Hobby pilots want a camera drone that they can carry in a bag, unfold by hand and fly in dry weather. It must hold its place by GPS, film steadily while it banks, and warn of obstacles on every side. The product is a foldable GPS camera quadcopter.

It is used from 0 to 40 °C, on grass and hard ground, by people who land it badly now and then. The obstacle sensor may come off for carrying. Folding, unfolding and changing the battery need no tools. The battery charges from a 5 V, 1 A micro-USB lead. Video goes onto a microSD card, 15 × 11 × 1 mm.

The maker is a toy and hobby electronics firm that moulds its own plastics. Assembly is by hand, with screwdrivers and soldering irons, and no mould may need more than three side slides.

| Need | Target or limit |
|---|---|
| Yearly volume | 60,000 |
| Take-off mass, complete | at most 420 g |
| Hover on one charge | 30 min |
| Full thrust | at least twice the take-off weight |
| Folded, obstacle sensor off, blades fitted | at most 210 × 150 × 90 mm |
| Camera tilt | 15° up to 90° down |
| Camera levelling and pan | ±40° and ±20° |
| Rotor shake that reaches the camera in a hover | at most a fifth |
| Obstacle sensing | full circle, 15 m |
| Hard landing | 5 g on one leg, from below or sideways |
| Hand loads | 20 N opening an arm, 60 N pushing the battery home |

# The design

**Thirty minutes from a bag 150 mm wide**

I plan on 370 g, a weight of 3.6 N. A 5 g landing on one leg is then 0.37 × 9.81 × 5 = 18 N.

Hover time and folded width pull against each other. A rigid frame 150 mm wide has room for two 75 mm rotors side by side. Rotors of 142 mm need an ideal hover power of √(3.63³ / (2 × 1.2 × 0.063)) = 18 W. Ideal power goes with one over the diameter, so 75 mm rotors would need 34 W. The large rotors win, and the arms must fold.

**Four arms that fold flat beside the hull**

Each arm swings 137° about a vertical hinge, the front pair back and the rear pair forward. Arms that hinge downward would need the legs to fold as well. Here the legs stay upright beside a narrow belly.

The motors sit 54 mm from their hinges. Folded, their centres are 29.4 mm apart, and the eye on a front pod clears the rear pod by about 0.6 mm. A longer arm would make them touch.

A moulded post, 6.6 mm across, is the hinge pin. An acetal cam on two keys is pressed into notches in the arm's hub by a spring of about 16 N. With 30° flanks at a mean radius of 4.4 mm it holds 16 × tan 30° × 4.4 = 41 N·mm before friction. The motor's peak reaction is 24 N·mm.

A square heel stops the open arm. A 20 N push at the pod presses it with 20 × 54 / 10.2 = 106 N. Webs 1 mm thick behind the stop carry that to the tub, a screw tower and the long wall.

The landing load acts 61.4 mm from the hinge. The arm's inner end bears down on the lower cheek, so the cap above sees 18 × 71 / 14 = 91 N. Two 2 mm screws hold the cap, one through the post and one through a tie further in. Just outside its hub the arm's channel section sees about 18 × 55.8 / 51 = 20 MPa, against a yield of about 50 for PC-ABS.

**Rotors driven without gears**

I choose 1503 brushless outrunners with the blades straight on their bells. Brushed motors with gears would add wear. A hover takes about 2.6 A in each motor, or 2.6 × 3.8 = 10 mN·m, against 15 rated. Full thrust takes 6.3 A and 24 mN·m, which is the motor's peak, so the driver caps the speed at 11,700 rpm.

The blades are PA6-GF30. Each swings on a hardened shoulder screw, so it gives way when it hits something and its own spin spreads it again. Slots in the motor's floor and in the leg below it let air through the windings.

**A battery that leaves by the tail**

Two 2,500 mAh cells in series hold 7.4 × 2.5 = 18.5 Wh and weigh 84 g. A hatch in the back would compete with the satellite antenna and the obstacle sensor, so the pack slides out rearward on rails. Two sprung latches hold it. Its lid overhangs the tray, and the shaped mouth refuses a pack that is upside down.

The most current is 4 × 6.3 + 1.8 = 27 A, so the blade connector is a 30 A type. Tray and lid are flame-retardant PC-ABS, welded together. Partitions keep the charging and protection boards off the cells.

**A camera hung below soft mounts**

Levelling, tilt and pan need three axes. Small brushless motors drive them directly, because gear play would show in the picture. Each gives 3 mN·m rated and 5 peak.

- Pitch: about 10 g, even 5 mm off its axis, needs 0.5 mN·m.
- Roll: the 3.8 g pitch motor sits 16 mm to one side and needs 0.6 mN·m at most.
- Yaw: about 20 g some 12 mm ahead of the axis, banked 45°, needs 1.7 mN·m.

The drag of the wires comes on top and has to be measured. Yaw and roll have hollow shafts with a 3 mm bore for the looms. A 683 ball bearing carries the camera's far side.

The gimbal hangs on four hollow silicone balls of about 0.4 N/mm each. With 30 g on them the mount rings at √(1600 / 0.030) / 2π = 37 Hz. The rotors turn at 122 Hz in a hover, so 1 / ((122/37)² − 1) = 0.10 of the shake gets through.

**One ranging beam turned through a circle**

Eight fixed ranging modules of 4 g would weigh 32 g and leave gaps between their beams. One module in a turning head covers the circle, and the whole turret weighs about 20 g. It stands on the back, where its beam passes over the blades.

The head sweeps to and fro, so a slack wire serves and no slip ring is needed. A gear motor turns it through 12 and 34 teeth and gives 8 mN·m at the head. Friction of 12 g on an 11 mm radius needs well under 1 mN·m. A loose ring between neck and base lets the head turn 185° each way before it stops. Two ribbed pads release the turret, and its plug parts with it.

**Shells for 60,000 a year**

Injection moulding suits this volume. Hull, top shell and nose are ABS, with walls of 1.2 to 1.4 mm. Arms, legs and caps are PC-ABS for toughness. Most upright faces have 0.6° of draft, and the belly has 2.2°. The hull needs three slides: battery mouth, card slot and front panel. One leg moulding serves all four corners, but the arms are four different mouldings.

**Keeping current away from the compass**

The motor driver board lies at the rear of the deck, with its wires soldered on top where an iron reaches. The flight board is ahead of it and the satellite module is under the back. The compass sits in the rear right leg, about 100 mm from the driver board but only some 30 mm under a motor. Its plug has five ways, so it can't enter the four-way 5 V sockets. Arm wires drop beside the hub on the side to which the arm folds, so folding slackens them.

**Order of work**

The nose goes on first. Arms are built aside, with motor, lamp, wires and leg, then set on their posts and capped. Belly modules, deck and boards follow from above. The gimbal is wired and tested on the bench and fitted as one unit. Then come the top shell, blades, turret and battery. With the battery out, six screws from below open the body, and a loop in the satellite cable lets the shell lift 60 mm.

**Check against the brief**

- Volume: moulding suits 60,000 a year. No mould needs more than three slides. Met. Hand assembly isn't shown: 95 screws a drone have to be timed, and the pack's weld needs a machine that the brief doesn't list, so the maker must agree to it or the lid be glued.
- Mass: 370 g planned against 420, but the parts as drawn come to about 378 g before the wires. The cells that the hover needs add 41 g, and 35 mm more of tray and lid, 135 mm² in section, add 135 × 35 × 0.0012 = 6 g. That makes 425 g, still without wires and a longer hull. Missed by at least 5 g with those cells: where the weight can come off has to be worked out, and the drone then weighed.
- Hover: I estimate 43 W for the rotors and at least 3 W for video, camera and sensors, so 18.5 / 46 gives 24 min at best. Missed by at least 6 min. The tray fills its tunnel, so larger cells would mean a longer body. Both are still missing from the model and must come before release: at the full 420 g, 30 min takes at least (43 × (420 / 370)^1.5 + 3) × 0.5 = 27.5 Wh, in cells 35 mm longer and 41 g heavier. The tail now ends 17 mm short of the rear forks, so 182 − 17 + 35 = 200 mm folded still fits, but the longer body has to be worked out together with the weight that must come off.
- Thrust: 4 × 2.4 / 3.63 = 2.6 times the weight, and 2.3 times at 420 g. Scaled from the hover's torque it is only 24 / 10 × 370 / 420 = 2.1 times, with no motor torque to spare. Not shown until measured on a stand; a shortfall means a stronger motor.
- Folded size: about 182 × 133 × 79 mm without blades. Swung only partly back, the outer blades reach about 200 mm across. Their hinges let them go on until each pair lies side by side, 10° off the hull's length. The outer blade then reaches 47 + 46 × sin 10° + 7 = 62 mm from the middle, inside the forks' 67. Its raised leading edge lies about 2 mm above its neighbour's low trailing edge, and the inner blade passes about 5 mm over the hull. Length with blades is about 185 mm. Met.
- Camera: 20° up to 90° down, ±45° and ±25°. Met. At full roll the yoke clears flat ground by about 3 mm. Level, it has 15 mm and the belly 12, so longer grass touches them: longer legs or a landing mat must be settled.
- Shake: a tenth by calculation. To be tested.
- Holding place: satellite module, compass and flow camera are fitted, but the hold is unproven. Compass error at full throttle has to be measured, and the board moved if it's too large.
- Obstacles: ±180° with a module rated for 20 m. Met by rating, but the beam looks at one height only, and a turn takes a second. Range in sunlight is to be tested.
- Landing: arm stress is low from below, and a sideways load puts about 18 × 40.5 / 143 = 5 MPa in the leg. It also twists the arm, a channel that only the leg's screwed cover closes. That and the root cap are the weak spots, the cap above all if the load lasts. To be tested, at 420 g with 0.42 × 9.81 × 5 = 21 N. Missed sideways toward the fold: only the detent resists there, with about 41 / 61.4 = 0.7 N at the foot before friction, so the arm folds and its blades can strike the hull. A firmer lock has to be worked out.
- Hand loads: both have stops in the hull. To be tested.
- Charging and card: micro-USB in the pack and a microSD slot in the hull's side. Met, but 18.5 Wh at 5 W takes at least 3.7 h, and the 27.5 Wh that the hover needs at least 5.5 h.
- No tools: arms, battery and turret all work by hand. Met.

Motor heat, about 3 W each in a hover, is also still to be tested, above all at 40 °C. So is flight time at 0 °C, where the cells give less.

design.py (build123d, millimetres) builds the pieces and their assembly, and ends with product, the parts list, where each made piece names the folder of its shop programs. Its other words: bodies: what moves as one, the first standing still; joins: how the copies of a body hold; joints: a tree, each at 0 in the pose drawn; stops: copies that meet at the end of a range; couples: gears, screws, belts and cables; followers: pushed along until they touch; springs: their two ends; cables: drawn only; order: each copy with the way it comes from, and how far; show: about six seconds of the product at work; limbs: a latch, tab or flap that bends as part of its piece; yearly: how many are made in a year; spec: the ratings, loads, sizes and flows of such a product; drives: what moves each axis; tools: tool points with their payload; balances: it walks, flies, swims or balances. Part 1 of 3:

FILE: design.py
"""Folding GPS camera quadcopter with three-axis gimbal and laser obstacle turret. The nose points to -y; left is the aircraft's own, +x."""

import functools
import math

from build123d import *


# ---- moulding
DRAFT = 0.6
WALL = 1.2
PLAY = 0.15
PILOT = {1.4: 1.15, 1.7: 1.4, 2: 1.65}  # holes for thread-forming screws
CLEAR = {1.4: 1.6, 1.7: 1.9, 2: 2.2}

# ---- arms: x runs out from the fold's axis, y toward the side that the arm folds to
PIVOT_X, PIVOT_Y = 54.7, 67.1
ARM_ANGLE, ARM_LENGTH, FOLD = 33, 54, 137
CORNERS = {"front right": (-1, -1), "front left": (1, -1), "rear right": (-1, 1), "rear left": (1, 1)}
ROOT_HALF, ROOT_TIP, ROOT_END, CAP_END = 11, 12.2, 20, 23.3
ROOT_Z, CHEEK_Z, CAP_Z, CAP_TOP = 44, 47.7, 57.5, 61.4
ARM_Z, ARM_TOP = 48, 57.3
ARM_HALF, ARM_HALF_TIP, ARM_TAPER = 9.6, 8, 44
HEEL_X, HEEL_Y = -4.2, -10.7
ARM_VENTS = [(x, y) for x in (23.5, 29.5, 35.5) for y in (-5.5, 5.5)]
POST_D, POST_TOP, POST_SEAT, POST_HEAD = 6.6, 57.2, 46.2, 51.9  # the hinge post is the arm's pin, and stands 1.7 over the free spring and cam
CAP_SEAT, CAP_SPIGOT, TIE_X, TIE_HEAD = 53.4, 4, -28, 45.7  # the cap is screwed into the post and on a tie further in
TIE_D, TIE_BOSS_D, CHEEK_RIB_Y = 6.8, 4.4, 2.1  # the cap's boss stands in a socket of the tie
WEB, WEB_BEND_D = 1, 1.6  # webs brace each fork on the body
WEB_KNEE_X, WEB_ENDS = -18, {-1: (-39.5, -20), 1: (-36, -31.5)}  # where they bend, and where they meet the tub and the long wall's root in a front and a rear fork
KEY_X, KEY_HALF, KEY_TOP, KEY_PLAY = (6.1, 7.5), 1.8, 55.4, 0.15  # the cam slides on a key at each side of the post
HUB_D, HUB_Z, CAM_Z, LOBE, LOBE_CREST, LOBE_FLANK = 11.2, 53.5, 51.8, 0.6, 0.4, 30  # greased detent
SPRING_D, SPRING_WIRE, SPRING_FREE = 8.6, 0.9, 7.7
CAM_TURN, NOTCH_TURN, CAM_DROP = 0.8, 4, 0.18  # the open notch lies past the stop, so the cam takes up the play of its keys and stays on the ramp
SPRING_FITTED = CAM_Z - CAM_DROP - POST_SEAT
WIRE_Y, CLAMP_X, CLAMP_ROOM = 6.2, -24, (3.2, 2.3)  # where the wires run in the lower cheek
POD_R, POD_Z, POD_TOP, POD_BORE, POD_ROOM = 12.6, 46, 60, 10.3, 11.4
MOTOR_Z, MOTOR_FLOOR = 54, 52.6
EYE_X, EYE_D, EYE_TOP = 14.6, 4.8, 51
COVER_TOP, COVER_START = 49.2, 10
COVER_SCREWS = [(16, 0, 49.7), (ARM_LENGTH - 4, 6.9, 47.5), (ARM_LENGTH - 4, -6.9, 47.5)]  # x, y, height of the head's seat
LEG_TOP, LEG_TIP = (0, 10.7, 6.4, 2), (4.6, 10.2, 4.6, 0.9)  # inner x, outer x, half width, depth of the outer face's arch
FOOT_X, FOOT_H, LEG_FLOOR = 7.4, 3, 5.5
LAMP_X, LAMP_Z, LAMP_BOARD, LAMP_PEG = 29, 51.4, (15, 8, 0.8), 5.8
MOTOR_VENTS, DISH_VENTS = (-75, 0, 75), (-3, -5.4, -7.8)  # angles in the motor's floor and places in the dish under it
COMPASS_BOARD, COMPASS_Z = (6.6, 18, 0.8), 22  # in the rear right leg, 100 from the driver board and 30 under the motor
COMPASS_PADS = [(x, y) for y in (7, 4.4) for x in (-1.3, 1.3)]

# ---- rotors
BELL_R, BELL_H, BLADE_PIVOT, BLADE_LEAD, BLADE_SWING = 9.8, 11.5, 5.8, 10, (-144, 126.5)
BLADE_STOWED = (-110, 40)  # the inner and the outer blade are swung back along the arm before it folds
ROTOR_TURNS = (-1.5, -1.5, 2, 4.5)
MOTOR_HOLES = [(6 * math.cos(math.radians(a)), 6 * math.sin(math.radians(a))) for a in (60, 180, 300)]  # three M2 on a 12 mm circle
BELL_TOP = MOTOR_Z + BELL_H
BLADE_HUB_D, BLADE_HUB_TOP, BLADE_PARTING, BLADE_CAMBER, BLADE_EDGE = 6.4, 71, 69.4, 0.045, 0.78
# 68 N of spin at full throttle act 4 mm over the bell: the shoulder's seat carries that moment, not the thread
SHOULDER_D, SHOULDER_H, BLADE_HEAD_D, BLADE_HEAD_H, BLADE_THREAD, THREAD_RELIEF = 3, 4.7, 4, 1.1, 2.8, 0.8
BLADE_SOCKET = (1.5, 1)  # for a 1.5 mm hexagon key
# distance from the pivot, leading edge (across, height), trailing edge (across, height), thickness
BLADE_ROWS = [(1.6, 2.2, 69.6, -2.2, 69.2, 1.6), (5, 3.4, 70.2, -3.3, 68.1, 1.5), (10, 5.3, 71.1, -5.5, 66.5, 1.4),
              (17, 6.8, 71.8, -7.8, 65.4, 1.3), (26, 7.3, 71.9, -8.7, 65.4, 1.2),
              (36, 7.1, 71.6, -8.4, 66.4, 1.1), (46, 6.5, 71.4, -7.2, 67.8, 1.1), (55, 5.8, 71.4, -5.2, 69.3, 1),
              (61, 5.2, 71.5, -2.8, 70.4, 1), (65.3, 4.7, 71.6, 1.6, 71.3, 0.9)]

# ---- body
SEAM_Z, HULL_WALL, HULL_DRAFT = 61.5, 1.4, 2.2
BODY_HALF, CHEEK_HALF, TAIL_Y = 25, 33.7, 62
PLAN = [(31.5, -110), (CHEEK_HALF, -60), (CHEEK_HALF, -48), (BODY_HALF, -38), (BODY_HALF, TAIL_Y, 7)]
NOSE_PLAN = [(0, -104, 99), (20, -99.3, 1.5), (32.7, -83, 1.5), (CHEEK_HALF, -60)]
NOSE_TOP_Y, NOSE_CHIN_Y, NOSE_SIDE = -97.5, -94, (30.3, -80.5)
UNDERSIDE = [(-106, 62), (-95.5, 50.3, 3), (-83, 49), (-67, ROOT_Z), (70, ROOT_Z), (70, 90), (-106, 90)]
TUB_FRONT, TUB_REAR, BELLY_Z = -45, 50, 11.8
BELLY = [(-60, BELLY_Z), (19, BELLY_Z, 60), (60, 19.5), (60, 60), (-60, 60)]
# y, crown, shoulder (x, z), flank (x, z), floor of the trough that leads into the scoop, cheek's ridge
HOOD_ROWS = [(-104, 70, 18, 68, 20.7, 65.6, 64.3, 63.5), (-86, 73.2, 18.2, 71.2, 21, 68.2, 65.7, 65.4), (-68, 75.6, 18.2, 73.7, 21.3, 70.3, 66.4, 66.7),
             (-50, 77.1, 18, 75.3, 21.5, 71.8, 65.6, 67.1), (-32, 77.4, 17.4, 75.6, 21.5, 72.2, 64.2, 67.1)]
# y, crown, shoulder (x, z), flank (x, z)
BACK_ROWS = [(-34, 76.8, 15, 75, 21, 69.8), (-4, 76.7, 14.7, 74.9, 21, 69.5), (26, 76.2, 14.5, 74.6, 21, 69.1), (56, 73.7, 14.5, 72.3, 21, 68.3)]
TAIL_TAPER, TAIL_LEAN = [(39.5, -60), (25.6, 80)], 27  # the shoulders draw in toward the tail: their plan at z = 54, and their lean
WING_PLAN = [(15.5, -30.5), (34.4, -55.8), (34.4, -32, 1.5), (20.5, -12), (15.5, -12)]
WING_ROWS = [(-57, 81.4, 68.6, 63.8), (-11, 72.3, 65.3, 64.6)]  # y, heights at x = 15, 31.3 and 35
LENS_X, LENS_Z, LENS_Y, LENS_D = 26, 59, -94.4, 5
SHELL_SCREWS = [(s * x, y) for x, y in ((26.5, -75.5), (17, -49), (15, 55.5)) for s in (-1, 1)]
TOWER_TOP, TOWER_SEAT = 57, 55.6
NOSE_SCREW_X, NOSE_SCREW_Z, NOSE_LUG = 9, 58, (-93.4, -92)
BAY_R = 16.5
BELLY_VENTS = [(x, y) for x in range(-12, 13, 3) for y in (-9, 5)]
TAIL_VENTS = [(x, 55.5) for x in (-3, 0, 3)]
PANEL_HALF, PANEL_Z, SEAM_GROOVE = 19.1, 15, (0.5, 0.25)  # the panel in the tub's front; a seam's width and depth
CHIN_NOTCH = (15.5, 3)  # x, width

# ---- inside the body
DECK_Z, DECK_HALF, DECK_RIB_X = 49.5, 19.5, 10.9
DECK_ENDS, PILLAR_X, PILLAR_Y = [(s * 8, y) for y in (-49, 56) for s in (-1, 1)], 21.2, 23  # screwed at its ends and on two pillars, the deck rings at twice the rotors' speed
DECK_SCREWS = [*DECK_ENDS, (-PILLAR_X, PILLAR_Y), (PILLAR_X, PILLAR_Y)]
DRIVER_BOARD, DRIVER_AT = (40, 46, 1.2), (0, 25, 53.5)
DRIVER_HOLES = [(x, y) for x in (-17, 17) for y in (-20, 20)]
FLIGHT_BOARD, FLIGHT_AT = (38, 42, 1), (0, -21.5, 58)
FLIGHT_HOLES = [(x, y) for x in (-16, 16) for y in (-18, 18)]
# where the cables end, on each board
PHASE_X, PHASE_ROWS, LAMP_WIRES = 12.4, (5, 9.6, 14.2), [(15.4, 1.4), (18.2, 1.4)]
DRIVER_PORTS = {"plus": (2, -19), "minus": (7.2, -19), "link": (-7.9, -19.6)}
FLIGHT_PORTS = {"link": (-6.6, 17.6), "satellite": (6.6, 17.6), "video": (-15.5, 9.5), "compass": (-15.5, 0), "flow": (-15.5, -10.5),
                "gimbal": (15.5, -10), "pack": (-10.2, -17.6)}
GIMBAL_PORTS = {"yaw": (0, -2.6), "roll": (-8.6, 3), "pitch": (8.6, 3), "camera": (0, 8.6), "supply": (10.5, 15.7)}
PACK_WIRE_X, PACK_WIRE_ROWS, LAMP_PADS = 12.9, (6.6, 3, -0.6), [(-3.2, -2.4), (-3.2, 2.4)]
PORT_H, SMALL_PORT_H = 3, 1.8  # JST SH and SUR
GPS_AT, GPS_HOLES = (0, 14, 67.5), [(-11.5, -11.5), (11.5, 11.5)]
VIDEO_AT, VIDEO_HOLES = (2.2, -2, 16.5), [(x, y) for x in (-16, 16) for y in (-13, 13)]
FLOW_AT, FLOW_HOLES = (0, -31, 16.5), [(-7.5, 0), (7.5, 0)]
CARD_Z, CARD_SLOT, CARD_MOUTH = VIDEO_AT[2] + 1.75, (11.3, 1.1), (12.6, 2.4)

# ---- battery
PACK_HALF, PACK_Z, PACK_RIM, PACK_TOP, PACK_FRONT, PACK_REAR, PACK_WALL = 17.9, 21, 41.5, 42.9, -32, 58, 1.1  # the cells have 8% of room to swell
LID_HALF = 19  # the lid overhangs the tray, and meets the hull if the pack is offered upside down
TAIL_HALF, TAIL_START = 16.4, (48.6, 50.6)  # behind the cells the tray draws in, and the latches swing into that room
LATCH_X, LATCH_Z, LATCH_ROOT, LATCH_Y, LATCH_BARB, LATCH_BEND = (19.3, 21.3), 28, 34, 46, 0.9, 5.4  # 0.7 of each barb catches, and 5 to 10 N on its pad free it
MOUTH_PLAY, MOUTH_FLARE, GUIDE_TOP = 0.2, 0.8, 26
CELL, CELL_Y = (33, 72, 9), 11.5
CELL_FRONT, CELL_REAR = CELL_Y - CELL[1] / 2, CELL_Y + CELL[1] / 2
PARTITION, PARTITION_GAP, BOARD_GAP = 0.9, 0.3, 2.7  # a wall stands between the cells and each board, and ribs on it back the board
PACK_BOARD, PACK_BOARD_Y = (29, 17, 1), CELL_REAR + BOARD_GAP
PACK_BOARD_Z, PACK_BOARD_FACE = PACK_Z + PACK_WALL + PACK_BOARD[1] / 2, PACK_BOARD_Y + PACK_BOARD[2]
PACK_BUTTON, PACK_LAMPS, PACK_USB_X, PACK_THERMISTOR = (0, 0.5), [(x, 6.3) for x in (-4.5, -1.5, 1.5, 4.5)], 8.5, [(-9.6, 7), (-7.6, 7)]
BUTTON_D, BUTTON_RIM, BUTTON_TRAVEL, BUTTON_FLANGE = 4, 3.5, 0.45, (PACK_REAR - PACK_WALL - PLAY - WALL, PACK_REAR - PACK_WALL - PLAY)
SWITCH_HALF, SWITCH_H, SWITCH_AIR = 2.25, 3.8, 0.2  # tact switch PTS647 SM38, with 0.25 of travel
SWITCH_Y = PACK_BOARD_FACE + SWITCH_H + SWITCH_AIR
THERMISTOR, THERMISTOR_X = (3.6, 25, 0.5), 8.6
GUARD_BOARD, GUARD_Y = (28, 19, 1), CELL_FRONT - BOARD_GAP
GUARD_Z, GUARD_FACE = PACK_Z + PACK_WALL + GUARD_BOARD[1] / 2, GUARD_Y - GUARD_BOARD[2]
GUARD_PADS = {"cell plus": (-11.2, 3.6), "cell minus": (-11.2, -4.4), "middle": (11.9, -7.2)}
GUARD_WIRES = {"plus": (9.9, 8), "minus": (9.9, 5.8), "middle": (12.2, 5.8), "key": (-9.9, 8), "data": (-12.2, 8)}
PLUG_HALF, PLUG_Z, PLUG_FLANGE, PLUG_GAP = 8, (PACK_RIM - 6, PACK_RIM), 1, 0.4
PLUG_BLADES = {"plus": -5, "key": -2.5, "data": 2.5, "minus": 5}
PLUG_FACE, BULKHEAD = PACK_FRONT - PLUG_FLANGE - 0.1, 1.6
BULKHEAD_Y = PLUG_FACE - PLUG_GAP - PLUG_FLANGE - BULKHEAD

# ---- gimbal: its origin is where roll and pitch axes meet
GIMBAL_Y, GIMBAL_Z, YAW_Y = -88, 25, 19
YAW_RANGE, ROLL_RANGE, PITCH_RANGE = (-25, 25), (-45, 45), (-20, 90)
OVERRUN = 5  # the hard stops of gimbal and turret lie so far past their ranges
GIMBAL_MOTOR_R, GIMBAL_MOTOR_H, GIMBAL_MOTOR_HOLE, PITCH_MOTOR_HOLE, MOTOR_WALL = 7, 7.6, 4.5, 2.7, 1.4
SHAFT_D, SHAFT_BORE, PLUG_WAY = 4, 3, (9, 3.6)  # the three looms fill a circle of 2.5 in the hollow shafts, and their plugs pass the slots
YAW_LUG, YAW_LUG_HALF, PITCH_LUG, PITCH_LUG_T = (9, 11.2), 1.2, (5.2, 7.2), 1.6  # stop lugs: from and to which radius, and how thick
YOKE_IN, YOKE_OUT, YOKE_REAR, YOKE_HALF, HOUSING_R, YOKE_SCREW_X = 13.2, 20.7, 22.5, 7, 10.3, 16.3
YOKE_FLOOR, YOKE_HUB_R, SIDE_CAP_R, SIDE_CAP_Z = 19.2, 8.6, 5, (20.4, 22.6)
YAW_PAD_Z = 21
ROLL_SEAT, PLATE_Z = YOKE_REAR + GIMBAL_MOTOR_H, YAW_PAD_Z + GIMBAL_MOTOR_H
YAW_BACK = ROLL_SEAT + MOTOR_WALL
DAMPERS, PLATE_HALF = [(x, y) for x in (-11.5, 11.5) for y in (-11.5, 11.5)], 15.8
DAMPER_GAP, DAMPER_NECK, DAMPER_D, DAMPER_WALL = 5, 6, 9, 0.5  # hollow balls of 30 Shore A and 0.4 N/mm: 37 Hz, against the rotors' 122 in a hover
BRACKET_Z = GIMBAL_Z + PLATE_Z + MOTOR_WALL + DAMPER_GAP
BRACKET_SCREWS = [(x, y) for x in (-19, 19) for y in (-5, 8)]
GIMBAL_BOARD, GIMBAL_BOARD_Z, GIMBAL_HOLES = (35, 38, 1), BRACKET_Z + 4.2, [(-14.5, 0), (14.5, 0)]
GIMBAL_WAY = (0, 3)  # where the yaw axis passes its board
GIMBAL_FIXINGS = [(x, y + GIMBAL_WAY[1]) for x, y in GIMBAL_HOLES]
CAMERA_HALF, CAMERA_FACE, CAMERA_FRONT, CAMERA_REAR = (12.7, 9.6), (11.5, 8.3), -15.5, 9.5
WINDOW, CAMERA_LENS_X, CAMERA_DROP = (21, 14.8, 0.8), -4.2, -0.6
CAMERA_SCREWS, CAMERA_BOARD_Y = [(-8.4, 5.2), (8.4, -5.6)], 1.5
TRUNNION = [(10.5, 6), (11.3, 4), (YOKE_IN, 2.97), (16.3, None)]  # x at which each diameter starts
TRUNNION_BORE, CABLE_SLEEVE = 2, (1.6, 2.1, 6.5)

# ---- turret: its origin is on its axis
TURRET_Y, SEAT_Z, CONE_TOP = -32, 79, 86
CONE_FOOT, CONE_HEAD, SOCKET = (19.1, 16), (14.3, 13.2), (17, 13.9)  # radius, half width across the flats
CONE_CORNER = 8
HOOK_X, HOOK_HALF, HOOK_BARB, TURRET_SCREW_Y = (12.6, 13.75), 3.5, 0.5, 14.3
BASE_R, BASE_Z, BASE_TOP = 11.6, 67.2, 81
TURRET_FLOAT, COLLAR_Z, FIN_ANGLE, FIN_T = 0.3, (70, 76.4), -65, 1.4  # a collar in the top shell guides the base, and has a gap for its key fin
SHROUD_Z, PIN_Z = 59.6, 60.7  # the shroud finds the socket 1.1 before the pins do
TURRET_RANGE, DOG = 180, 16  # the stop ring's dogs and the neck's lug are 16 degrees wide
RING_TURN = TURRET_RANGE + OVERRUN - (180 - DOG)
NECK_R, NECK_Z, NECK_TOP = 10.6, 83.55, 90.4
MODULE, RING_TEETH, PINION_TEETH, PINION_Z = 0.5, 34, 12, (85, 87.7)
TURRET_MOTOR_Z = PINION_Z[0] - 0.3 - 21.5  # gear motor and encoder are 21.5 long
PINION_Y = MODULE * (RING_TEETH - PINION_TEETH) / 2
TURRET_PLUG_Y, TURRET_PLUG = -4.5, (10.4, 4.4)  # 2 x 5 pins at 2 mm
HEAD_HALF, HEAD_SEAM, HEAD_TOP, HEAD_FRONT, HEAD_REAR, FACE_T = 13, 95, 110.4, -10, 10.5, 2
EAR_OUT, EAR_HALF, EAR_Z = 16.2, 5.3, (94, 106.3)
HEAD_SCREWS = [(-4.5, 4), (4.5, 4)]
LASER_WINDOWS = [(3.7, 101, 13), (-5.9, 100.4, 4.8)]  # x, z, diameter


# ================================================================ sketches and features
def outline(points):
    """A face through corners (x, y) or (x, y, radius); a radius of 99 arches nearly the whole of both sides."""
    corners, spans, edges = [Vector(*p[:2]) for p in points], [], []
    for k, (point, at) in enumerate(zip(points, corners)):
        back, on = corners[k - 1] - at, corners[(k + 1) % len(corners)] - at
        radius, half = point[2] if len(point) > 2 else 0, math.radians(back.get_angle(on)) / 2
        if not radius:
            spans.append([at])
            continue
        room = min(back.length, on.length)
        reach = 0.85 * room if radius == 99 else min(radius / math.tan(half), 0.48 * room)
        crest = (back.normalized() + on.normalized()).normalized() * reach * (1 - math.sin(half)) / math.cos(half)
        spans.append([at + back.normalized() * reach, at + crest, at + on.normalized() * reach])
    for before, span in zip(spans[-1:] + spans, spans):
        edges.append(Edge.make_line(before[-1], span[0]))
        edges += [Edge.make_three_point_arc(*span)] if len(span) > 1 else []
    face = Face(Wire(edges))
    return face if face.normal_at().Z > 0 else -face


def inset(points, depth):
    """The same corners, with every side moved inward."""
    corners = [Vector(*p[:2]) for p in points]
    turn = math.copysign(1, sum(a.cross(b).Z for a, b in zip(corners, corners[1:] + corners[:1])))
    moved = []
    for k, (point, at) in enumerate(zip(points, corners)):
        come, go = (at - corners[k - 1]).normalized(), (corners[(k + 1) % len(corners)] - at).normalized()
        to = at + Vector(-come.Y - go.Y, come.X + go.X) * (turn * depth / (1 + come.dot(go)))
        radius = point[2] if len(point) > 2 else 0
        moved.append((to.X, to.Y, radius if radius in (0, 99) else max(radius - depth * math.copysign(1, turn * come.cross(go).Z), 0.4)))
    return moved


def both(half):
    """An outline and its mirror image about x = 0."""
    return [*half, *((-p[0], *p[1:]) for p in half[::-1] if p[0])]


def span(x0, x1, y0, y1, radius=0):
    return [(x0, y0, radius), (x1, y0, radius), (x1, y1, radius), (x0, y1, radius)]


def around(x, y, width, height, radius=0):
    return span(x - width / 2, x + width / 2, y - height / 2, y + height / 2, radius)


def disc(x, y, diameter):
    return Face(Wire.make_circle(diameter / 2, Plane((x, y, 0))))


def prism(sketch, start, end, taper=DRAFT, along="z"):
    """A sketch extruded from start to end, narrowing by taper. Its coordinates are (x, y) along z, (x, z) along y and (y, z) along x."""
    plane, way = {"x": (Plane.YZ, 1), "y": (Plane.XZ, -1), "z": (Plane.XY, 1)}[along]
    base, pull = plane.offset(way * start), plane.z_dir * math.copysign(1, way * (end - start))
    with BuildPart() as tool:
        extrude(base * (outline(sketch) if isinstance(sketch, list) else sketch), abs(end - start), dir=pull)
        if taper:
            draft([f for f in tool.faces() if abs(f.normal_at().dot(pull)) < 0.5], Plane(base.origin, z_dir=pull), taper)
    return tool.part.solid()


def pins(places, diameter, start, end, taper=DRAFT, along="z"):
    return [prism(disc(*at[:2], diameter), start, end, taper, along) for at in places]


def turned(profile, along="z", at=(0, 0, 0)):
    """A profile of (radius, height) revolved about an axis."""
    with BuildPart() as tool:
        revolve(Plane.XZ * outline(profile), Axis.Z)
    return Pos(at) * {"x": Rot(0, 90, 0), "y": Rot(-90, 0, 0), "z": Rot(0, 0, 0)}[along] * tool.part.solid()


def pad(*shape, **how):
    add(prism(*shape, **how))


def pocket(*shape, **how):
    add(prism(*shape, **how), mode=Mode.SUBTRACT)


def trim(*shape, **how):
    add(prism(*shape, **how), mode=Mode.INTERSECT)


def bosses(*shape, **how):
    add(pins(*shape, **how))


def holes(places, diameter, start, end, taper=0, along="z"):
    add(pins(places, diameter, start, end, taper, along), mode=Mode.SUBTRACT)


def pilots(places, screw, mouth, end, along="z"):
    holes(places, PILOT[screw], mouth, end, DRAFT, along)


def sector(inner, outer, half):
    """Part of a ring, so many degrees to each side of +y."""
    at = lambda radius, angle: (radius * math.sin(math.radians(angle)), radius * math.cos(math.radians(angle)))
    with BuildSketch() as part:
        with BuildLine():
            for radius in (inner, outer):
                ThreePointArc(*(at(radius, angle) for angle in (-half, 0, half)))
            for angle in (-half, half):
                Line(at(inner, angle), at(outer, angle))
        make_face()
    return part.face()


def funnel(narrow, wide, start, end, along="z"):
    """A lead-in from one outline to another."""
    plane, way = {"x": (Plane.YZ, 1), "y": (Plane.XZ, -1), "z": (Plane.XY, 1)}[along]
    with BuildPart() as tool:
        loft([plane.offset(way * at) * outline(points) for at, points in ((start, narrow), (end, wide))], ruled=True)
    return tool.part.solid()


def slots(places, width, height, start, end, radius=0.4, along="z"):
    add([prism(around(x, y, width, height, radius), start, end, 0, along) for x, y in places], mode=Mode.SUBTRACT)


def rim(part, axis, end):
    """The outer edges of the last (-1) or first (0) face along an axis."""
    return part.faces().filter_by(axis).sort_by(axis)[end].outer_wire().edges()


def shifted(places, origin):
    return [(x + origin[0], y + origin[1]) for x, y in places]


def gear(teeth, root, tip, thicker):
    """Involute teeth of 20 degrees between two radii, the first on +y; thicker is added to each tooth on the pitch circle."""
    pitch = MODULE * teeth / 2
    base, involute = pitch * math.cos(math.radians(20)), lambda a: math.tan(a) - a
    half = lambda r: (math.pi * MODULE / 2 + thicker) / (2 * pitch) + involute(math.radians(20)) - involute(math.acos(min(base / r, 1)))
    radii = sorted({root, *(max(base, root) + (tip - max(base, root)) * k / 3 for k in range(4))})
    flank = [(r, -half(r)) for r in radii] + [(r, half(r)) for r in radii[::-1]]
    return [(-r * math.sin(a + math.tau * k / teeth), r * math.cos(a + math.tau * k / teeth)) for k in range(teeth) for r, a in flank]


# ================================================================ places
COS, SIN = math.cos(math.radians(ARM_ANGLE)), math.sin(math.radians(ARM_ANGLE))
ARMS = [Pos(sx * PIVOT_X, sy * PIVOT_Y) * Rot(0, 0, math.degrees(math.atan2(sy * SIN, sx * COS))) for sx, sy in CORNERS.values()]
HANDS = [-sx * sy for sx, sy in CORNERS.values()]  # 1: folds anticlockwise, and its rotor turns clockwise
GIMBAL, MOUNT, TURRET = Pos(0, GIMBAL_Y, GIMBAL_Z), Pos(0, GIMBAL_Y + YAW_Y), Pos(0, TURRET_Y)
ARM_SLOPE = (ARM_HALF - ARM_HALF_TIP) / ARM_TAPER
FOLD_COS, FOLD_SIN = math.cos(math.radians(FOLD)), math.sin(math.radians(FOLD))
POCKET_X = (ARM_HALF - ROOT_HALF * (FOLD_COS + ARM_SLOPE * FOLD_SIN)) / (ARM_SLOPE * FOLD_COS - FOLD_SIN)  # the folded arm's flank rests on the pocket's end


def handed(points, hand):
    return [(p[0], hand * p[1], *p[2:]) for p in points]


def sided(points, side):
    return [(side * p[0], *p[1:]) for p in points]


# ================================================================ body
def root_plan(hand, depth, end):
    """A fork seen from above, from its round tip to where it is end away from the aircraft's middle."""
    half = ROOT_HALF - depth
    inner = lambda y: (end - PIVOT_X - y * SIN) / COS
    with BuildSketch() as plan:
        with BuildLine():
            tip = ROOT_TIP - ROOT_HALF
            Polyline(*handed([(tip, half), (inner(half), half), (inner(-half), -half), (tip, -half)], hand))
            ThreePointArc((tip, -half), (tip + half, 0), (tip, half))
        make_face()
    return plan.face()


def behind_nose(front):
    """The plan of what lies behind the nose's seam."""
    x, y = NOSE_SIDE
    return both([(x + (front - y) * 0.78, front), (x, y), (45, y), (45, 80)])


@functools.cache
def fork(hand, depth):
    """A lower fork's outside, or with depth the room in it."""
    with BuildPart() as part:
        if depth:
            pad(root_plan(hand, depth, ROOT_END - 1), ROOT_Z + min(depth, WALL), CAP_Z + 1, -DRAFT)
        else:
            pad(root_plan(hand, 0, ROOT_END), CHEEK_Z, ROOT_Z)
            chamfer(rim(part, Axis.Z, 0), 0.7)
            inner = lambda y: (ROOT_END - PIVOT_X - y * SIN) / COS
            walls = [(HEEL_X, -ROOT_HALF), (HEEL_X, 0), (POCKET_X, 0), (POCKET_X, ROOT_HALF), (inner(ROOT_HALF), ROOT_HALF), (inner(-ROOT_HALF), -ROOT_HALF)]
            pad(handed(walls, hand), CHEEK_Z, CAP_Z)
    return part.part


@functools.cache
def hull_body(depth):
    """The hull's outside, or with depth the room in it."""
    plan, floor = inset(both(PLAN), depth), min(depth, WALL)
    with BuildPart() as tub:
        pad(inset(span(-BODY_HALF, BODY_HALF, TUB_FRONT, TUB_REAR, 5), depth), CHEEK_Z, BELLY_Z - 1, HULL_DRAFT)
        trim(inset(BELLY, floor), -40, 40, 0, "x")
        fillet([e for e in tub.edges() if e.bounding_box().max.Z < 22 and (abs(e.center().X) > 15 or not TUB_FRONT + 5 < e.center().Y < TUB_REAR - 5)],
               3 - floor)
    with BuildPart() as part:
        pad(plan, CHEEK_Z, SEAM_Z + bool(depth), -DRAFT if depth else DRAFT)
        pad(plan, CHEEK_Z, ROOT_Z - 1, HULL_DRAFT)
        trim(inset(UNDERSIDE, floor), -40, 40, 0, "x")
        add([tub.part, *(place * fork(hand, depth) for place, hand in zip(ARMS, HANDS))])
    return part.part


def on_roots(x):
    return [tuple((place * Pos(x, 0)).position)[:2] for place in ARMS]


def hull_counterbores():
    return [*pins(SHELL_SCREWS, 4.2, TOWER_SEAT, ROOT_Z - 0.5, -DRAFT),
            *pins(on_roots(0), 4.2, POST_HEAD, ROOT_Z - 0.5, -DRAFT), *pins(on_roots(TIE_X), 4.3, TIE_HEAD, ROOT_Z - 0.5, -DRAFT)]


def battery_mouth(end=TUB_REAR + 2):
    """Narrow for the tray, wide for the lid and the latches, and flared at its sill and sides."""
    def section(flare):
        low, wide, top = PACK_HALF + MOUTH_PLAY + flare, LATCH_X[1] + MOUTH_PLAY + flare, PACK_TOP + MOUTH_PLAY
        return both([(low, PACK_Z - MOUTH_PLAY - flare), (low, LATCH_Z - MOUTH_PLAY - flare), (wide, LATCH_Z - MOUTH_PLAY - flare), (wide, top)])

    throat, lip = TUB_REAR - 2, TUB_REAR - 0.8
    return prism(section(0), LATCH_Y, throat, 0, "y").fuse(funnel(section(0), section(MOUTH_FLARE), throat, lip, "y"), prism(section(MOUTH_FLARE), lip, end, 0, "y"))


def card_slot(end=BODY_HALF + 2):
    """For a microSD card, 15 x 11 x 1, which ends flush with the hull: a funnel that ends on its socket, and takes a fingernail."""
    slot, mouth = (around(VIDEO_AT[1], CARD_Z, *size, 0.3) for size in (CARD_SLOT, CARD_MOUTH))
    return prism(slot, 22, 22.7, 0, "x").fuse(funnel(slot, mouth, 22.7, 23.8, "x"), prism(mouth, 23.8, end, 0, "x"))


def before_tub(depth, half):
    """What lies ahead of the tub's leaning front, and so deep in it."""
    face = lambda z: (TUB_FRONT + depth + (CHEEK_Z - z) * math.tan(math.radians(HULL_DRAFT)), z)
    low, high = PANEL_Z - 0.2, ROOT_Z - 1
    return prism([(-130, low), face(low), face(high), (-130, high)], -half, half, 0, "x")


def panel_seam():
    """Round the panel in the tub's front."""
    (width, depth), panel = SEAM_GROOVE, span(-PANEL_HALF, PANEL_HALF, PANEL_Z, ROOT_Z + 3, 1.5)
    with BuildPart() as seam:
        pad(panel, TUB_FRONT + 3, TUB_FRONT - 2, 0, "y")
        pocket(inset(panel, width), TUB_FRONT + 3, TUB_FRONT - 2, 0, "y")
        add(before_tub(depth, BODY_HALF), mode=Mode.INTERSECT)
    return seam.part


def pack_guides(side):
    """Rails under the battery and walls beside it, each with a lead-in, its end stop, the catch for its latch and the deck's pillar."""
    near, far, rail = PACK_HALF + MOUTH_PLAY, PACK_HALF + MOUTH_PLAY + 1, PACK_Z - 0.1
    stand = lambda plan, top: prism(sided(plan, side), top, BELLY_Z, -DRAFT)
    ramp = prism([(-25, rail), (-18, rail - 2.5), (-18, rail + 1), (-25, rail + 1)], -20, 20, 0, "x")
    return [stand(around(14, -27, 1, 16), rail) - ramp, stand(around(14, 33, 1, 33), rail), stand(around(14, PACK_FRONT - 2.05, 1.3, 4.2), GUIDE_TOP),
            stand([(near, -31), (far, -31), (far, -25), (BODY_HALF - 1, -18.5), (BODY_HALF - 1, -17.2), (near, -24.6)], GUIDE_TOP),
            stand(span(near, far, PILLAR_Y, TUB_REAR), GUIDE_TOP),
            stand(span(LID_HALF + 0.3, BODY_HALF, PILLAR_Y - 1.7, PILLAR_Y + 1.7), DECK_Z),
            stand(span(LATCH_X[1] + MOUTH_PLAY, BODY_HALF, LATCH_Y + 0.25, TUB_REAR), ROOT_Z + WALL)]


def hinge_posts():
    """Post, spring seat and keys of one fork."""
    top, radius = POST_TOP - 0.4, POST_D / 2 - (POST_TOP - POST_SEAT) * math.tan(math.radians(DRAFT))
    with BuildPart() as part:
        add(turned([(0, ROOT_Z + 1), (4.65, ROOT_Z + 1), (4.6, POST_SEAT), (POST_D / 2, POST_SEAT), (radius, top), (radius - 0.25, POST_TOP), (0, POST_TOP)]))
        for side in (-1, 1):
            key = sided(span(*KEY_X, -KEY_HALF, KEY_HALF), side)
            pad(key, KEY_TOP - 0.6, ROOT_Z + 1, -DRAFT)
            pad(key, KEY_TOP - 0.6, KEY_TOP, 20)
        # ribs on which the arm's inner end bears under thrust and in a landing
        for y in (-CHEEK_RIB_Y, CHEEK_RIB_Y):
            for start, end in ((TIE_X, -KEY_X[0] - 0.2), (KEY_X[0] + 0.2, ROOT_TIP - 1)):
                pad(span(start, end, y - 0.55, y + 0.55), CHEEK_Z, ROOT_Z + 1, -DRAFT)
        holes([(0, 0)], CAP_SPIGOT + 0.15, CAP_SEAT, POST_TOP, -DRAFT)
    return part.part


def web(start, end):
    """A thin wall on the hull's floor, as high as the screw towers."""
    across = (end - start).normalized().cross(Vector(0, 0, WEB / 2))
    return prism([(at.X, at.Y) for at in (start + across, end + across, end - across, start - across)], TOWER_TOP, ROOT_Z + 1, -DRAFT)


def fork_webs(place, hand, end):
    """The tie, and webs that run from the open stop behind the folded arm to the tub's corner, and on to the nearest shell tower and the long wall."""
    at = lambda x, y: (place * Pos(x, hand * y)).position
    (tub_x, root_x), wall_y = WEB_ENDS[end], HULL_WALL / 2 - ROOT_HALF
    tie, root, bends = at(TIE_X, 0), at(root_x, wall_y), [at(WEB_KNEE_X, CHEEK_RIB_Y), at(tub_x, CHEEK_RIB_Y)]
    tower = min(map(Vector, SHELL_SCREWS), key=lambda screw: (screw - tie).length)
    corners = [at(HEEL_X - WEB / 2, wall_y), *bends, tower, *((tie, root) if end < 0 else (root, tie))]
    with BuildPart() as part:
        add([web(*pair) for pair in zip(corners, corners[1:])])
        bosses(map(tuple, bends), WEB_BEND_D, TOWER_TOP, ROOT_Z + 1, -DRAFT)
        bosses([tuple(tie)], TIE_D, TOWER_TOP, ROOT_Z + 1, -DRAFT)
    return part.part


def make_hull():
    bracket, modules = shifted(BRACKET_SCREWS, (0, GIMBAL_Y + YAW_Y)), shifted(VIDEO_HOLES, VIDEO_AT) + shifted(FLOW_HOLES, FLOW_AT)
    with BuildPart() as room:
        add(hull_body(HULL_WALL))
        # screw towers, bosses and lugs for the nose
        standing = [*pins(SHELL_SCREWS, 6.5, TOWER_TOP, ROOT_Z, -DRAFT), *pins(DECK_ENDS, 3.8, DECK_Z, ROOT_Z, -DRAFT),
                    *pins(bracket, 3.8, BRACKET_Z, ROOT_Z, -DRAFT), *pins(modules, 3.4, VIDEO_AT[2], BELLY_Z, -DRAFT)]
        for side in (-1, 1):
            standing += [*pack_guides(side), prism(span(side * NOSE_SCREW_X - 3, side * NOSE_SCREW_X + 3, *NOSE_LUG), SEAM_Z - 0.8, CHEEK_Z, -DRAFT)]
        add(standing, mode=Mode.SUBTRACT)
    with BuildPart() as part:
        add(hull_body(0))
        add(room.part, mode=Mode.SUBTRACT)
        add([place * hinge_posts() for place in ARMS])
        add([fork_webs(place, hand, end) for place, hand, (_, end) in zip(ARMS, HANDS, CORNERS.values())])
        with BuildPart(mode=Mode.SUBTRACT):
            pad(span(-40, 40, -120, NOSE_SIDE[1]), ROOT_Z, SEAM_Z + 1, 0)
            pocket(behind_nose(NOSE_CHIN_Y), CHEEK_Z, SEAM_Z + 2)
            pocket(behind_nose(NOSE_CHIN_Y), CHEEK_Z, ROOT_Z - 1, 0)
        add([place * prism(root_plan(hand, -0.05, CAP_END - 0.1), CAP_Z, SEAM_Z + 1, -DRAFT) for place, hand in zip(ARMS, HANDS)], mode=Mode.SUBTRACT)
        add([*hull_counterbores(), battery_mouth(), card_slot(), panel_seam()], mode=Mode.SUBTRACT)
        holes(SHELL_SCREWS, CLEAR[2], TOWER_SEAT, TOWER_TOP)
        holes(on_roots(0), CLEAR[2], POST_HEAD, CAP_SEAT)
        holes(on_roots(TIE_X), CLEAR[2], TIE_HEAD, CAP_SEAT + 1, -DRAFT)
        holes(on_roots(TIE_X), TIE_BOSS_D + 2 * PLAY, CAP_SEAT, TOWER_TOP + 1, -DRAFT)
        holes(SHELL_SCREWS, 4.25, TOWER_TOP - 0.3, TOWER_TOP + 1)  # the top shell's bosses stand in these seats
        pilots(DECK_SCREWS, 1.7, DECK_Z, ROOT_Z + 1)
        pilots(bracket, 1.7, BRACKET_Z, BRACKET_Z - 6)
        pilots(modules, 1.4, VIDEO_AT[2], BELLY_Z + 0.9)
        for side in (-1, 1):
            pocket(around(side * NOSE_SCREW_X, NOSE_SCREW_Z + 4, CLEAR[1.7], 8 + CLEAR[1.7], 0.9), NOSE_LUG[0] - 0.5, NOSE_LUG[1] + 1, 0, "y")
        # gimbal bay, window of the flow camera and vents
        holes([(0, GIMBAL_Y + YAW_Y)], 2 * BAY_R, ROOT_Z - 1, CHEEK_Z + 5)
        holes([FLOW_AT], 6.4, BELLY_Z - 1, BELLY_Z + 2)
        slots(BELLY_VENTS, 1.3, 11, BELLY_Z - 1, BELLY_Z + 2)
        slots(TAIL_VENTS, 1.3, 7, ROOT_Z - 1, ROOT_Z + 2)
    return part.part


def arch(crown, shoulder_x, shoulder_z):
    return [(shoulder_x, shoulder_z, 2), (0, shoulder_z + 1.74 * (crown - shoulder_z), 99)]


def lofted(sections, ruled=False):
    """A solid through outlines (x, z), each at its y."""
    with BuildPart() as part:
        loft([Plane.XZ.offset(-y) * outline(points) for y, points in sections], ruled=ruled)
    return part.part


@functools.cache
def hood(depth):
    """Hood and cheeks, wider than the plan that trims them."""
    return lofted([(y, inset(both([(37, 40), (37, ridge - 4.8), (30.5, ridge, 2.5), (flank_x + 0.3, trough, 0.4),
                                   (flank_x, flank_z, 1), *arch(crown, x, z)]), depth))
                   for y, crown, x, z, flank_x, flank_z, trough, ridge in HOOD_ROWS])


def flatted(radius, half, z):
    """A circle with two flats, at a height."""
    y = math.sqrt(radius**2 - half**2)
    with BuildSketch(Plane.XY.offset(z)) as section:
        with BuildLine():
            for s in (-1, 1):
                ThreePointArc((-half, s * y), (0, s * radius), (half, s * y))
                Line((s * half, -y), (s * half, y))
        make_face()
    return section.sketch.face()


def flatted_cone(low, high, z0, z1, depth=0, reach=(0, 0)):
    """From (radius, flats) at z0 to those at z1; depth gives the room inside it, and reach moves its two ends."""
    size = lambda z: [a + (b - a) * (z - z0) / (z1 - z0) - depth * math.hypot(1, (b - a) / (z1 - z0)) for a, b in zip(low, high)]
    bottom, top = z0 + reach[0], z1 + reach[1]
    (r0, x0), (r1, x1) = size(bottom), size(top)
    with BuildPart() as part:
        add(turned([(0, bottom), (r0, bottom), (r1, top), (0, top)]))
        trim(both([(x0, bottom), (x1, top)]), -30, 30, 0, "y")
        fillet([e for e in part.edges() if e.bounding_box().size.Z > 1 and abs(e.center().Y) > 1], CONE_CORNER - depth)
    return part.part


@functools.cache
def wing(depth, mouth=False):
    """The fairing over the left air scoop; with depth the room under it, or the scoop's mouth."""
    with BuildPart() as part:
        add(lofted([(y, [(15, 55), (35, 55), (35, edge - 1.2 * depth), (31.3, ridge - 1.2 * depth), (15, top - 1.2 * depth)])
                    for y, top, ridge, edge in WING_ROWS], ruled=True))
        trim([(22.4, -39.9), (31, -51.4), (31, -45), (22.4, -35)] if mouth else inset(WING_PLAN, depth), SEAM_Z - bool(depth), 80)
    return part.part


@functools.cache
def top_body(depth):
    """The top shell's outside, or with depth the room in it."""
    low = SEAM_Z - bool(depth)
    with BuildPart() as back:
        add(lofted([(y, inset(both([(flank_x + 0.8, 58), (flank_x, flank_z, 1), *arch(crown, x, z)]), depth))
                    for y, crown, x, z, flank_x, flank_z in BACK_ROWS]))
        with BuildPart(mode=Mode.SUBTRACT):
            pad(span(-30, 30, 16, 70), 57, 80, 0)
            add(turned([(0, 56), (44 - 1.15 * depth, 56), (29.5 - 1.15 * depth, 81), (0, 81)], at=(0, 12, 0)), mode=Mode.SUBTRACT)
    with BuildPart() as ledge:
        pad(inset(both([(26, 55), (26, 61.6), (23.4, 67.4, 2), (18, 68.3)]), depth), -36, TAIL_Y + 1, 0, "y")
        trim(inset(both(TAIL_TAPER), depth / math.cos(math.radians(TAIL_LEAN))), 54, 72, TAIL_LEAN)
        trim(inset([(-40, 50), (TAIL_Y + 1, 50), (TAIL_Y + 1, 63.6), (TAIL_Y - 2, 66.2, 2.5), (30, 69.6), (-40, 69.6)], depth), -30, 30, 0, "x")
    with BuildPart() as part:
        add([hood(depth), back.part, ledge.part])
        trim(inset(both(PLAN), depth), low, 80, 1)
        add([wing(depth), wing(depth).mirror(Plane.YZ),
             TURRET * flatted_cone([size + 0.3 for size in CONE_FOOT], [size + 0.05 for size in CONE_FOOT], 72, SEAT_Z, depth, (-bool(depth), -depth))])
    return part.part


def scoop_mouths(depth=WALL):
    return [wing(depth, True), wing(depth, True).mirror(Plane.YZ)]


def turret_well():
    """The opening in the turret's seat, down to the collar's lead-in."""
    bore, top = BASE_R - 0.1 + TURRET_FLOAT, COLLAR_Z[1]
    return TURRET * prism(flatted(*SOCKET, 0), top, SEAT_Z + 1, 0).fuse(turned([(0, top - 1), (bore, top - 1), (bore + 0.5, top), (0, top)]))


def turret_collar():
    """Three arcs on four webs, open for the turret's hooks and for its key fin."""
    bore, (low, top) = BASE_R - 0.1 + TURRET_FLOAT, COLLAR_Z
    with BuildPart() as part:
        add(turned([(bore + 0.06, low), (bore + 1.1, low), (bore + 1.17, top), (bore, top), (bore, top - 1)]))
        add([Rot(0, 0, angle) * prism(span(bore + 0.6, 21, -0.5, 0.5), low + 2, SEAT_Z, -DRAFT) for angle in (45, 135, 225, 315)])
        pocket(around(0, 0, 30, 2 * HOOK_HALF + 2.4), top + 1, low, -DRAFT)
        add(Rot(0, 0, FIN_ANGLE) * prism(around(bore, 0, 4, FIN_T + 1), top + 1, low, -DRAFT), mode=Mode.SUBTRACT)
    return TURRET * part.part


def make_top_shell():
    gps = shifted(GPS_HOLES, GPS_AT)
    with BuildPart() as room:
        add([top_body(WALL), *scoop_mouths(1.1)])
        # bosses, and the wall that goes on under each wing
        standing = [*pins(SHELL_SCREWS, 4, TOWER_TOP, 78, -DRAFT), *pins(gps, 3.6, GPS_AT[2], 78, -DRAFT), turret_collar()]
        standing += [prism([(side * x, y) for x, y in ((23.7, -16.5), (23.7, -35.7), (30.6, -35.7), (30.6, -34.5), (24.9, -34.5), (24.9, -16.5))],
                           SEAM_Z - 1, 78, -DRAFT) for side in (-1, 1)]
        add(standing, mode=Mode.SUBTRACT)
    with BuildPart() as part:
        add(top_body(0))
        add(room.part, mode=Mode.SUBTRACT)
        trim(behind_nose(NOSE_TOP_Y), SEAM_Z, 80)
        bosses(SHELL_SCREWS, 4.04, TOWER_TOP - 0.3, SEAM_Z + 0.5, -DRAFT)
        pilots(SHELL_SCREWS, 2, TOWER_TOP - 0.3, TOWER_TOP + 6.5)
        pilots(gps, 1.4, GPS_AT[2], GPS_AT[2] + 5)
        add(turret_well(), mode=Mode.SUBTRACT)
        for side in (-1, 1):
            vent = [(31.5, -50), (32.7, -50.8), (32.7, -32.6), (26.6, -23.8), (25.8, -24.4), (31.5, -32.9)]
            pocket(sided(vent, side), 63.2, 75, 0)
            holes([(side * 22.6, -18.6), (side * 21.4, -16.8)], 1, 67, 75)
    return part.part


@functools.cache
def nose_body(depth):
    with BuildPart() as part:
        add(hood(depth))
        plan = inset(both(NOSE_PLAN), 1.7 * depth)
        trim(plan, ROOT_Z, 80, 0)
        trim(inset(UNDERSIDE, depth), -40, 40, 0, "x")
    return part.part


def behind_nose_seam():
    with BuildPart() as part:
        pad(behind_nose(NOSE_TOP_Y), SEAM_Z, 120, 0)
        pad(behind_nose(NOSE_CHIN_Y), SEAM_Z, 0, 0)
    return Pos(0, -0.05) * part.part


def nose_relief(sketch, depth):
    """What a recess of that outline takes out of the nose's front."""
    with BuildPart() as part:
        pad(sketch, -83, -110, -DRAFT, "y")
        add(Pos(0, depth) * prism(both(NOSE_PLAN), ROOT_Z, 80, 0), mode=Mode.SUBTRACT)
    return part.part


def make_nose():
    lenses, screws = [(s * LENS_X, LENS_Z) for s in (-1, 1)], [(s * NOSE_SCREW_X, NOSE_SCREW_Z) for s in (-1, 1)]
    with BuildPart() as part:
        add(nose_body(0))
        add([nose_body(WALL), behind_nose_seam()], mode=Mode.SUBTRACT)
        add(nose_relief(span(-18.4, 18.4, 58.6, 67.4, 1.2), 0.3), mode=Mode.SUBTRACT)
        with BuildPart(mode=Mode.SUBTRACT):
            add(nose_relief(span(-16.9, 16.9, 60, 66, 1), 0.8))
            pocket(span(-16.5, 16.5, 60.4, 65.6, 0.7), -83, -110, along="y")
        for side in (-1, 1):
            # each eye lies in a recess, and that in a shallow frame; lower and further in the chin has a notch
            frame = [(31.2, 62.2, 1.5), (29.2, 64.2, 2), (24, 63.6, 4), (20.8, 61.6, 2), (20.8, 53.2, 1), (31.2, 53.2, 1)]
            eye = [(30.2, 63.4, 1.5), (21.9, 61.4, 3.5), (22.6, 54.6, 3.5), (30.2, 54.4, 2.5)]
            add([nose_relief(sided(frame, side), 0.3), nose_relief(sided(eye, side), 1.5)], mode=Mode.SUBTRACT)
            pocket(around(side * CHIN_NOTCH[0], 49, CHIN_NOTCH[1], 3.8, 0.5), NOSE_CHIN_Y + 1, -110, -DRAFT, "y")
        bosses(lenses, 7, -85.4, LENS_Y, along="y")
        bosses(screws, 3.8, NOSE_LUG[0] - 0.05, -100.3, -DRAFT, "y")
        holes(lenses, LENS_D + 0.1, LENS_Y + 2.6, LENS_Y - 2, along="y")
        holes(lenses, 3.8, LENS_Y + 2.6, -82, -DRAFT, "y")
        pilots(screws, 1.7, NOSE_LUG[0], -99, along="y")
    return part.part


def make_nose_lens():
    with BuildPart() as part:
        add(turned([(0, 0), (LENS_D / 2, 0), (LENS_D / 2, 3.3, 1.6), (0, 4)]))
    return part.part

def make_root_cap(hand):
    with BuildPart() as part:
        pad(root_plan(hand, 0.1, CAP_END), CAP_Z, CAP_TOP)
        chamfer(rim(part, Axis.Z, -1), 0.8)
        pocket(root_plan(hand, 1.4, CAP_END + 1.3), CAP_Z, CAP_TOP - WALL)
        # spines and cross ribs, a fork that presses the wires to the floor, the arm's thrust ring and a spigot for the post
        for y, end in ((-6, 9.4), (-3, 10.8), (0, 11.2), (3, 10.8), (6, 9.4)):
            pad(span(TIE_X, end, y - 0.5, y + 0.5), CAP_Z, CAP_TOP - 1, -DRAFT)
        for x, half in ((-9, 10), (-6, 10), (-3, 10), (0, 10), (3, 10), (6, 8.8)):
            pad(around(x, 0, 1.1, 2 * half), CAP_Z, CAP_TOP - 1, -DRAFT)
        floor, (width, height) = ROOT_Z + WALL + 0.1, CLAMP_ROOM
        pad(around(CLAMP_X, hand * WIRE_Y, 1.1, width + 2.2), floor, CAP_TOP - 1, -DRAFT)
        pocket(span(hand * WIRE_Y - width / 2, hand * WIRE_Y + width / 2, floor - 1, floor + height, 0.3), CLAMP_X - 1, CLAMP_X + 1, 0, "x")
        bosses([(0, 0)], 8.8, ARM_TOP + 0.05, CAP_TOP - 1, -DRAFT)
        add(turned([(0, CAP_SEAT), (CAP_SPIGOT / 2 - 0.25, CAP_SEAT), (CAP_SPIGOT / 2, CAP_SEAT + 0.4), (CAP_SPIGOT / 2 + 0.04, CAP_Z), (0, CAP_Z)]))
        bosses([(TIE_X, 0)], TIE_BOSS_D, CAP_SEAT, CAP_TOP - 1, -DRAFT)
        pilots([(0, 0), (TIE_X, 0)], 2, CAP_SEAT, CAP_TOP - 1.1)
    return part.part


def deck_notch():
    return prism(span(-PLUG_HALF, PLUG_HALF, PLUG_Z[0] - 2, PLUG_Z[1]), BULKHEAD_Y - 1, BULKHEAD_Y + 3, 0, "y")


def make_deck():
    """Roof of the battery tunnel and carrier of the boards."""
    top, driver, flight = DECK_Z + WALL, shifted(DRIVER_HOLES, DRIVER_AT), shifted(FLIGHT_HOLES, FLIGHT_AT)
    with BuildPart() as part:
        tongue, tab, low = DECK_RIB_X + 0.6, PILLAR_X + 2.1, PACK_TOP + MOUTH_PLAY
        pad(both([(tongue, -51.9, 1), (tongue, -43.5, 1), (DECK_HALF, -43.5, 2), (DECK_HALF, PILLAR_Y - 3, 0.5), (tab, PILLAR_Y - 3, 1.5), (tab, PILLAR_Y + 3, 1.5),
                  (DECK_HALF, PILLAR_Y + 3, 0.5), (DECK_HALF, 49.5, 2), (tongue, 49.5, 1), (tongue, 59, 1)]), DECK_Z, top)
        bosses(driver, 3.8, DRIVER_AT[2], top - 0.1, -DRAFT)
        bosses(flight, 3.8, FLIGHT_AT[2], top - 0.1, -DRAFT)
        # two ribs run from screw to screw and lead the battery in; a third joins the pillars
        with BuildPart():
            for side in (-1, 1):
                pad(around(side * DECK_RIB_X, 3.5, 1, 108), low, DECK_Z + 0.1, -DRAFT)
            floor = ROOT_Z + WALL + 0.3
            trim([(-52, top), (-52, floor), (BULKHEAD_Y - 4, floor), (BULKHEAD_Y, low), (43, low), (47.5, floor), (59, floor), (59, top)], -20, 20, 0, "x")
        pad(around(0, PILLAR_Y, 2 * LID_HALF, 1), low + 1, DECK_Z + 0.1, -DRAFT)
        pad(span(-13, 13, BULKHEAD_Y + 0.12, BULKHEAD_Y + BULKHEAD - 0.12), PLUG_Z[0] - 1, DECK_Z + 0.1, -DRAFT)
        add(deck_notch(), mode=Mode.SUBTRACT)
        holes(DECK_SCREWS, CLEAR[1.7], DECK_Z, top)
        pilots(driver, 1.7, DRIVER_AT[2], DECK_Z)
        pilots(flight, 1.7, FLIGHT_AT[2], top)
        slots([(0, -16), (0, 12), (0, 34)], 16, 17, DECK_Z, top, 3)
        slots([(0, BULKHEAD_Y - 3.9)], 17, 5.6, DECK_Z, top, 2)
    return part.part


def board(size, fixings=(), diameter=2.0):
    with BuildPart() as part:
        pad(around(0, 0, *size[:2], 1.5), 0, size[2], 0)
        if fixings:
            holes(fixings, diameter, 0, size[2])
    return part.part


def make_driver_board():
    return board(DRIVER_BOARD, DRIVER_HOLES)


def make_flight_board():
    return board(FLIGHT_BOARD, FLIGHT_HOLES)


def make_gps_module():
    """Its board lies under z = 0, the ceramic patch above it."""
    with BuildPart() as part:
        pad(around(0, 0, 27, 27, 2), -1, 0, 0)
        pad(around(0, 0, 18, 18, 2), 0, 4, 0)
        pad(around(0, 0, 15, 15), -1, -3.2, 0)
        holes(GPS_HOLES, CLEAR[1.4], -1, 0)
    return part.part


def make_video_module():
    """Board with heat spreader under it, radio can and card socket on it."""
    with BuildPart() as part:
        pad(around(0, 0, 40, 30, 1.5), 0, 1, 0)
        pad(around(0, 0, 26, 26, 1), 0, -2.4, 0)
        pad(span(-14, 2, -9, 9), 1, 3, 0)
        pad(span(5, 20, -7, 7), 1, 2.7, 0)
        pocket(span(6.6, 20, -5.7, 5.7), 1.15, 2.35, 0)
        holes(VIDEO_HOLES, CLEAR[1.4], 0, 1)
    return part.part


def make_flow_camera():
    with BuildPart() as part:
        pad(around(0, 0, 19, 13, 1.5), 0, 1, 0)
        pad(around(0, 0, 8, 8), 0, -2.6, 0)
        bosses([(0, 0)], 6, -2.6, -4.3, 0)
        pad(span(-3, 3, -6.5, -3), 1, 3, 0)
        holes(FLOW_HOLES, CLEAR[1.4], 0, 1)
    return part.part


# ================================================================ battery
def pack_openings(end=PACK_REAR + 1):
    """Button and charge lamps in the rear wall."""
    at = lambda places: [(-x, PACK_BOARD_Z + z) for x, z in places]
    start = PACK_REAR - PACK_WALL - 0.5
    return [*pins(at([PACK_BUTTON]), BUTTON_D + 0.2, start, end, 0, "y"), *pins(at(PACK_LAMPS), 1.3, start, end, 0, "y")]


def plug_notch():
    return prism(span(-PLUG_HALF, PLUG_HALF, PLUG_Z[0], PACK_RIM + 1), PACK_FRONT - 1, PACK_FRONT + 2, 0, "y")


def pack_plan(*front):
    """The tray seen from above, or the same with other corners in front."""
    return both([*(front or [(PACK_HALF, PACK_FRONT, 1.2)]), (PACK_HALF, TAIL_START[0]), (TAIL_HALF, TAIL_START[1]), (TAIL_HALF, PACK_REAR, 1.2)])


def make_battery_tray():
    floor, (inner, outer) = PACK_Z + PACK_WALL, LATCH_X
    with BuildPart() as part:
        pad(pack_plan(), PACK_RIM, PACK_Z)
        pocket(inset(pack_plan(), PACK_WALL), PACK_RIM, floor)
        for side in (-1, 1):
            # a latch stands off each closed side wall: a leaf with a barb and a finger pad
            leaf = [(PACK_HALF - 0.5, LATCH_ROOT - 5), (outer, LATCH_ROOT - 1, 2), (outer, LATCH_Y - 4), (outer + LATCH_BARB, LATCH_Y - 0.6),
                    (outer + LATCH_BARB, LATCH_Y), (outer, LATCH_Y), (outer, PACK_REAR - 6), (outer + 0.8, PACK_REAR - 5, 0.6), (outer + 0.8, PACK_REAR - 1.5, 0.6),
                    (inner, PACK_REAR - 1.5, 0.4), (inner, LATCH_ROOT, 0.6), (PACK_HALF - 0.5, LATCH_ROOT)]
            pad(sided(leaf, side), PACK_RIM, LATCH_Z)
            # a corner for the rear board to stand in
            pad(sided(span(PACK_BOARD[0] / 2 - 1, TAIL_HALF - 0.6, PACK_BOARD_FACE + 0.15, PACK_BOARD_FACE + 1.15), side), floor + 5, floor - 0.1, -DRAFT)
        # the partitions, with ribs behind the charging socket, the switch and the plug
        for end, way, ribs in ((CELL_REAR, 1, (-PACK_USB_X, 0, PACK_USB_X)), (CELL_FRONT, -1, (-7, 0, 7))):
            near, top = end + way * PARTITION_GAP, floor + PACK_BOARD[1]
            pad(span(-14.7, 14.7, near, near + way * PARTITION), top, floor - 0.1, -DRAFT)
            for x in ribs:
                pad(span(x - PARTITION / 2, x + PARTITION / 2, near + way * 0.5, end + way * (BOARD_GAP - 0.2)), top - 3, floor - 0.1, -DRAFT)
        pad(span(-6, 6, GUARD_FACE - 1.1, GUARD_FACE - 0.1), floor - 0.1, floor + 0.8)
        # the micro-B socket looks down through the floor, and its mouth lies 0.4 under the outside
        slots([(-PACK_USB_X, PACK_BOARD_FACE + 1.3)], 8.6, 3.6, PACK_Z, floor, 1)
        add([plug_notch(), *pack_openings()], mode=Mode.SUBTRACT)
    return part.part


def make_battery_lid():
    button = PACK_BOARD_Z + PACK_BUTTON[1]
    with BuildPart() as part:
        pad(pack_plan((LID_HALF - 1.1, PACK_FRONT, 1), (LID_HALF, PACK_FRONT + 3), (LID_HALF, LATCH_ROOT - 2), (PACK_HALF, LATCH_ROOT)), PACK_RIM, PACK_TOP)
        for side in (-1, 1):
            pad(around(side * (PACK_HALF - PACK_WALL - 0.6), 0, 1, 56), PACK_RIM, PACK_RIM - 0.6)
        # a rib holds the rear board down against the charging plug
        pad(around(0, PACK_BOARD_Y + 0.5, 20, 1.2), PACK_RIM, PACK_BOARD_Z + PACK_BOARD[1] / 2 + 0.05)
        # the button's flange lands on this finger before the switch is crushed
        pad(span(-0.6, 0.6, PACK_BOARD_FACE + 0.15, BUTTON_FLANGE[0] - BUTTON_TRAVEL), button + SWITCH_HALF + 0.25, PACK_RIM + 0.1, -DRAFT)
    return part.part


def make_battery_button():
    """z = 0 faces the switch, and the flange lies behind the rear wall."""
    (low, high), top, radius = (y - SWITCH_Y for y in BUTTON_FLANGE), PACK_REAR + 0.5 - SWITCH_Y, BUTTON_D / 2
    with BuildPart() as part:
        add(turned([(0, 0), (0.9, 0), (1, low), (BUTTON_RIM, low), (BUTTON_RIM - 0.05, high), (radius, high), (radius - 0.05, top, 0.4), (0, top)]))
    return part.part


def make_cell():
    with BuildPart() as part:
        pad(around(0, CELL[2] / 2, CELL[0], CELL[2], 2), -CELL[1] / 2, CELL[1] / 2, 0, "y")
    return part.part
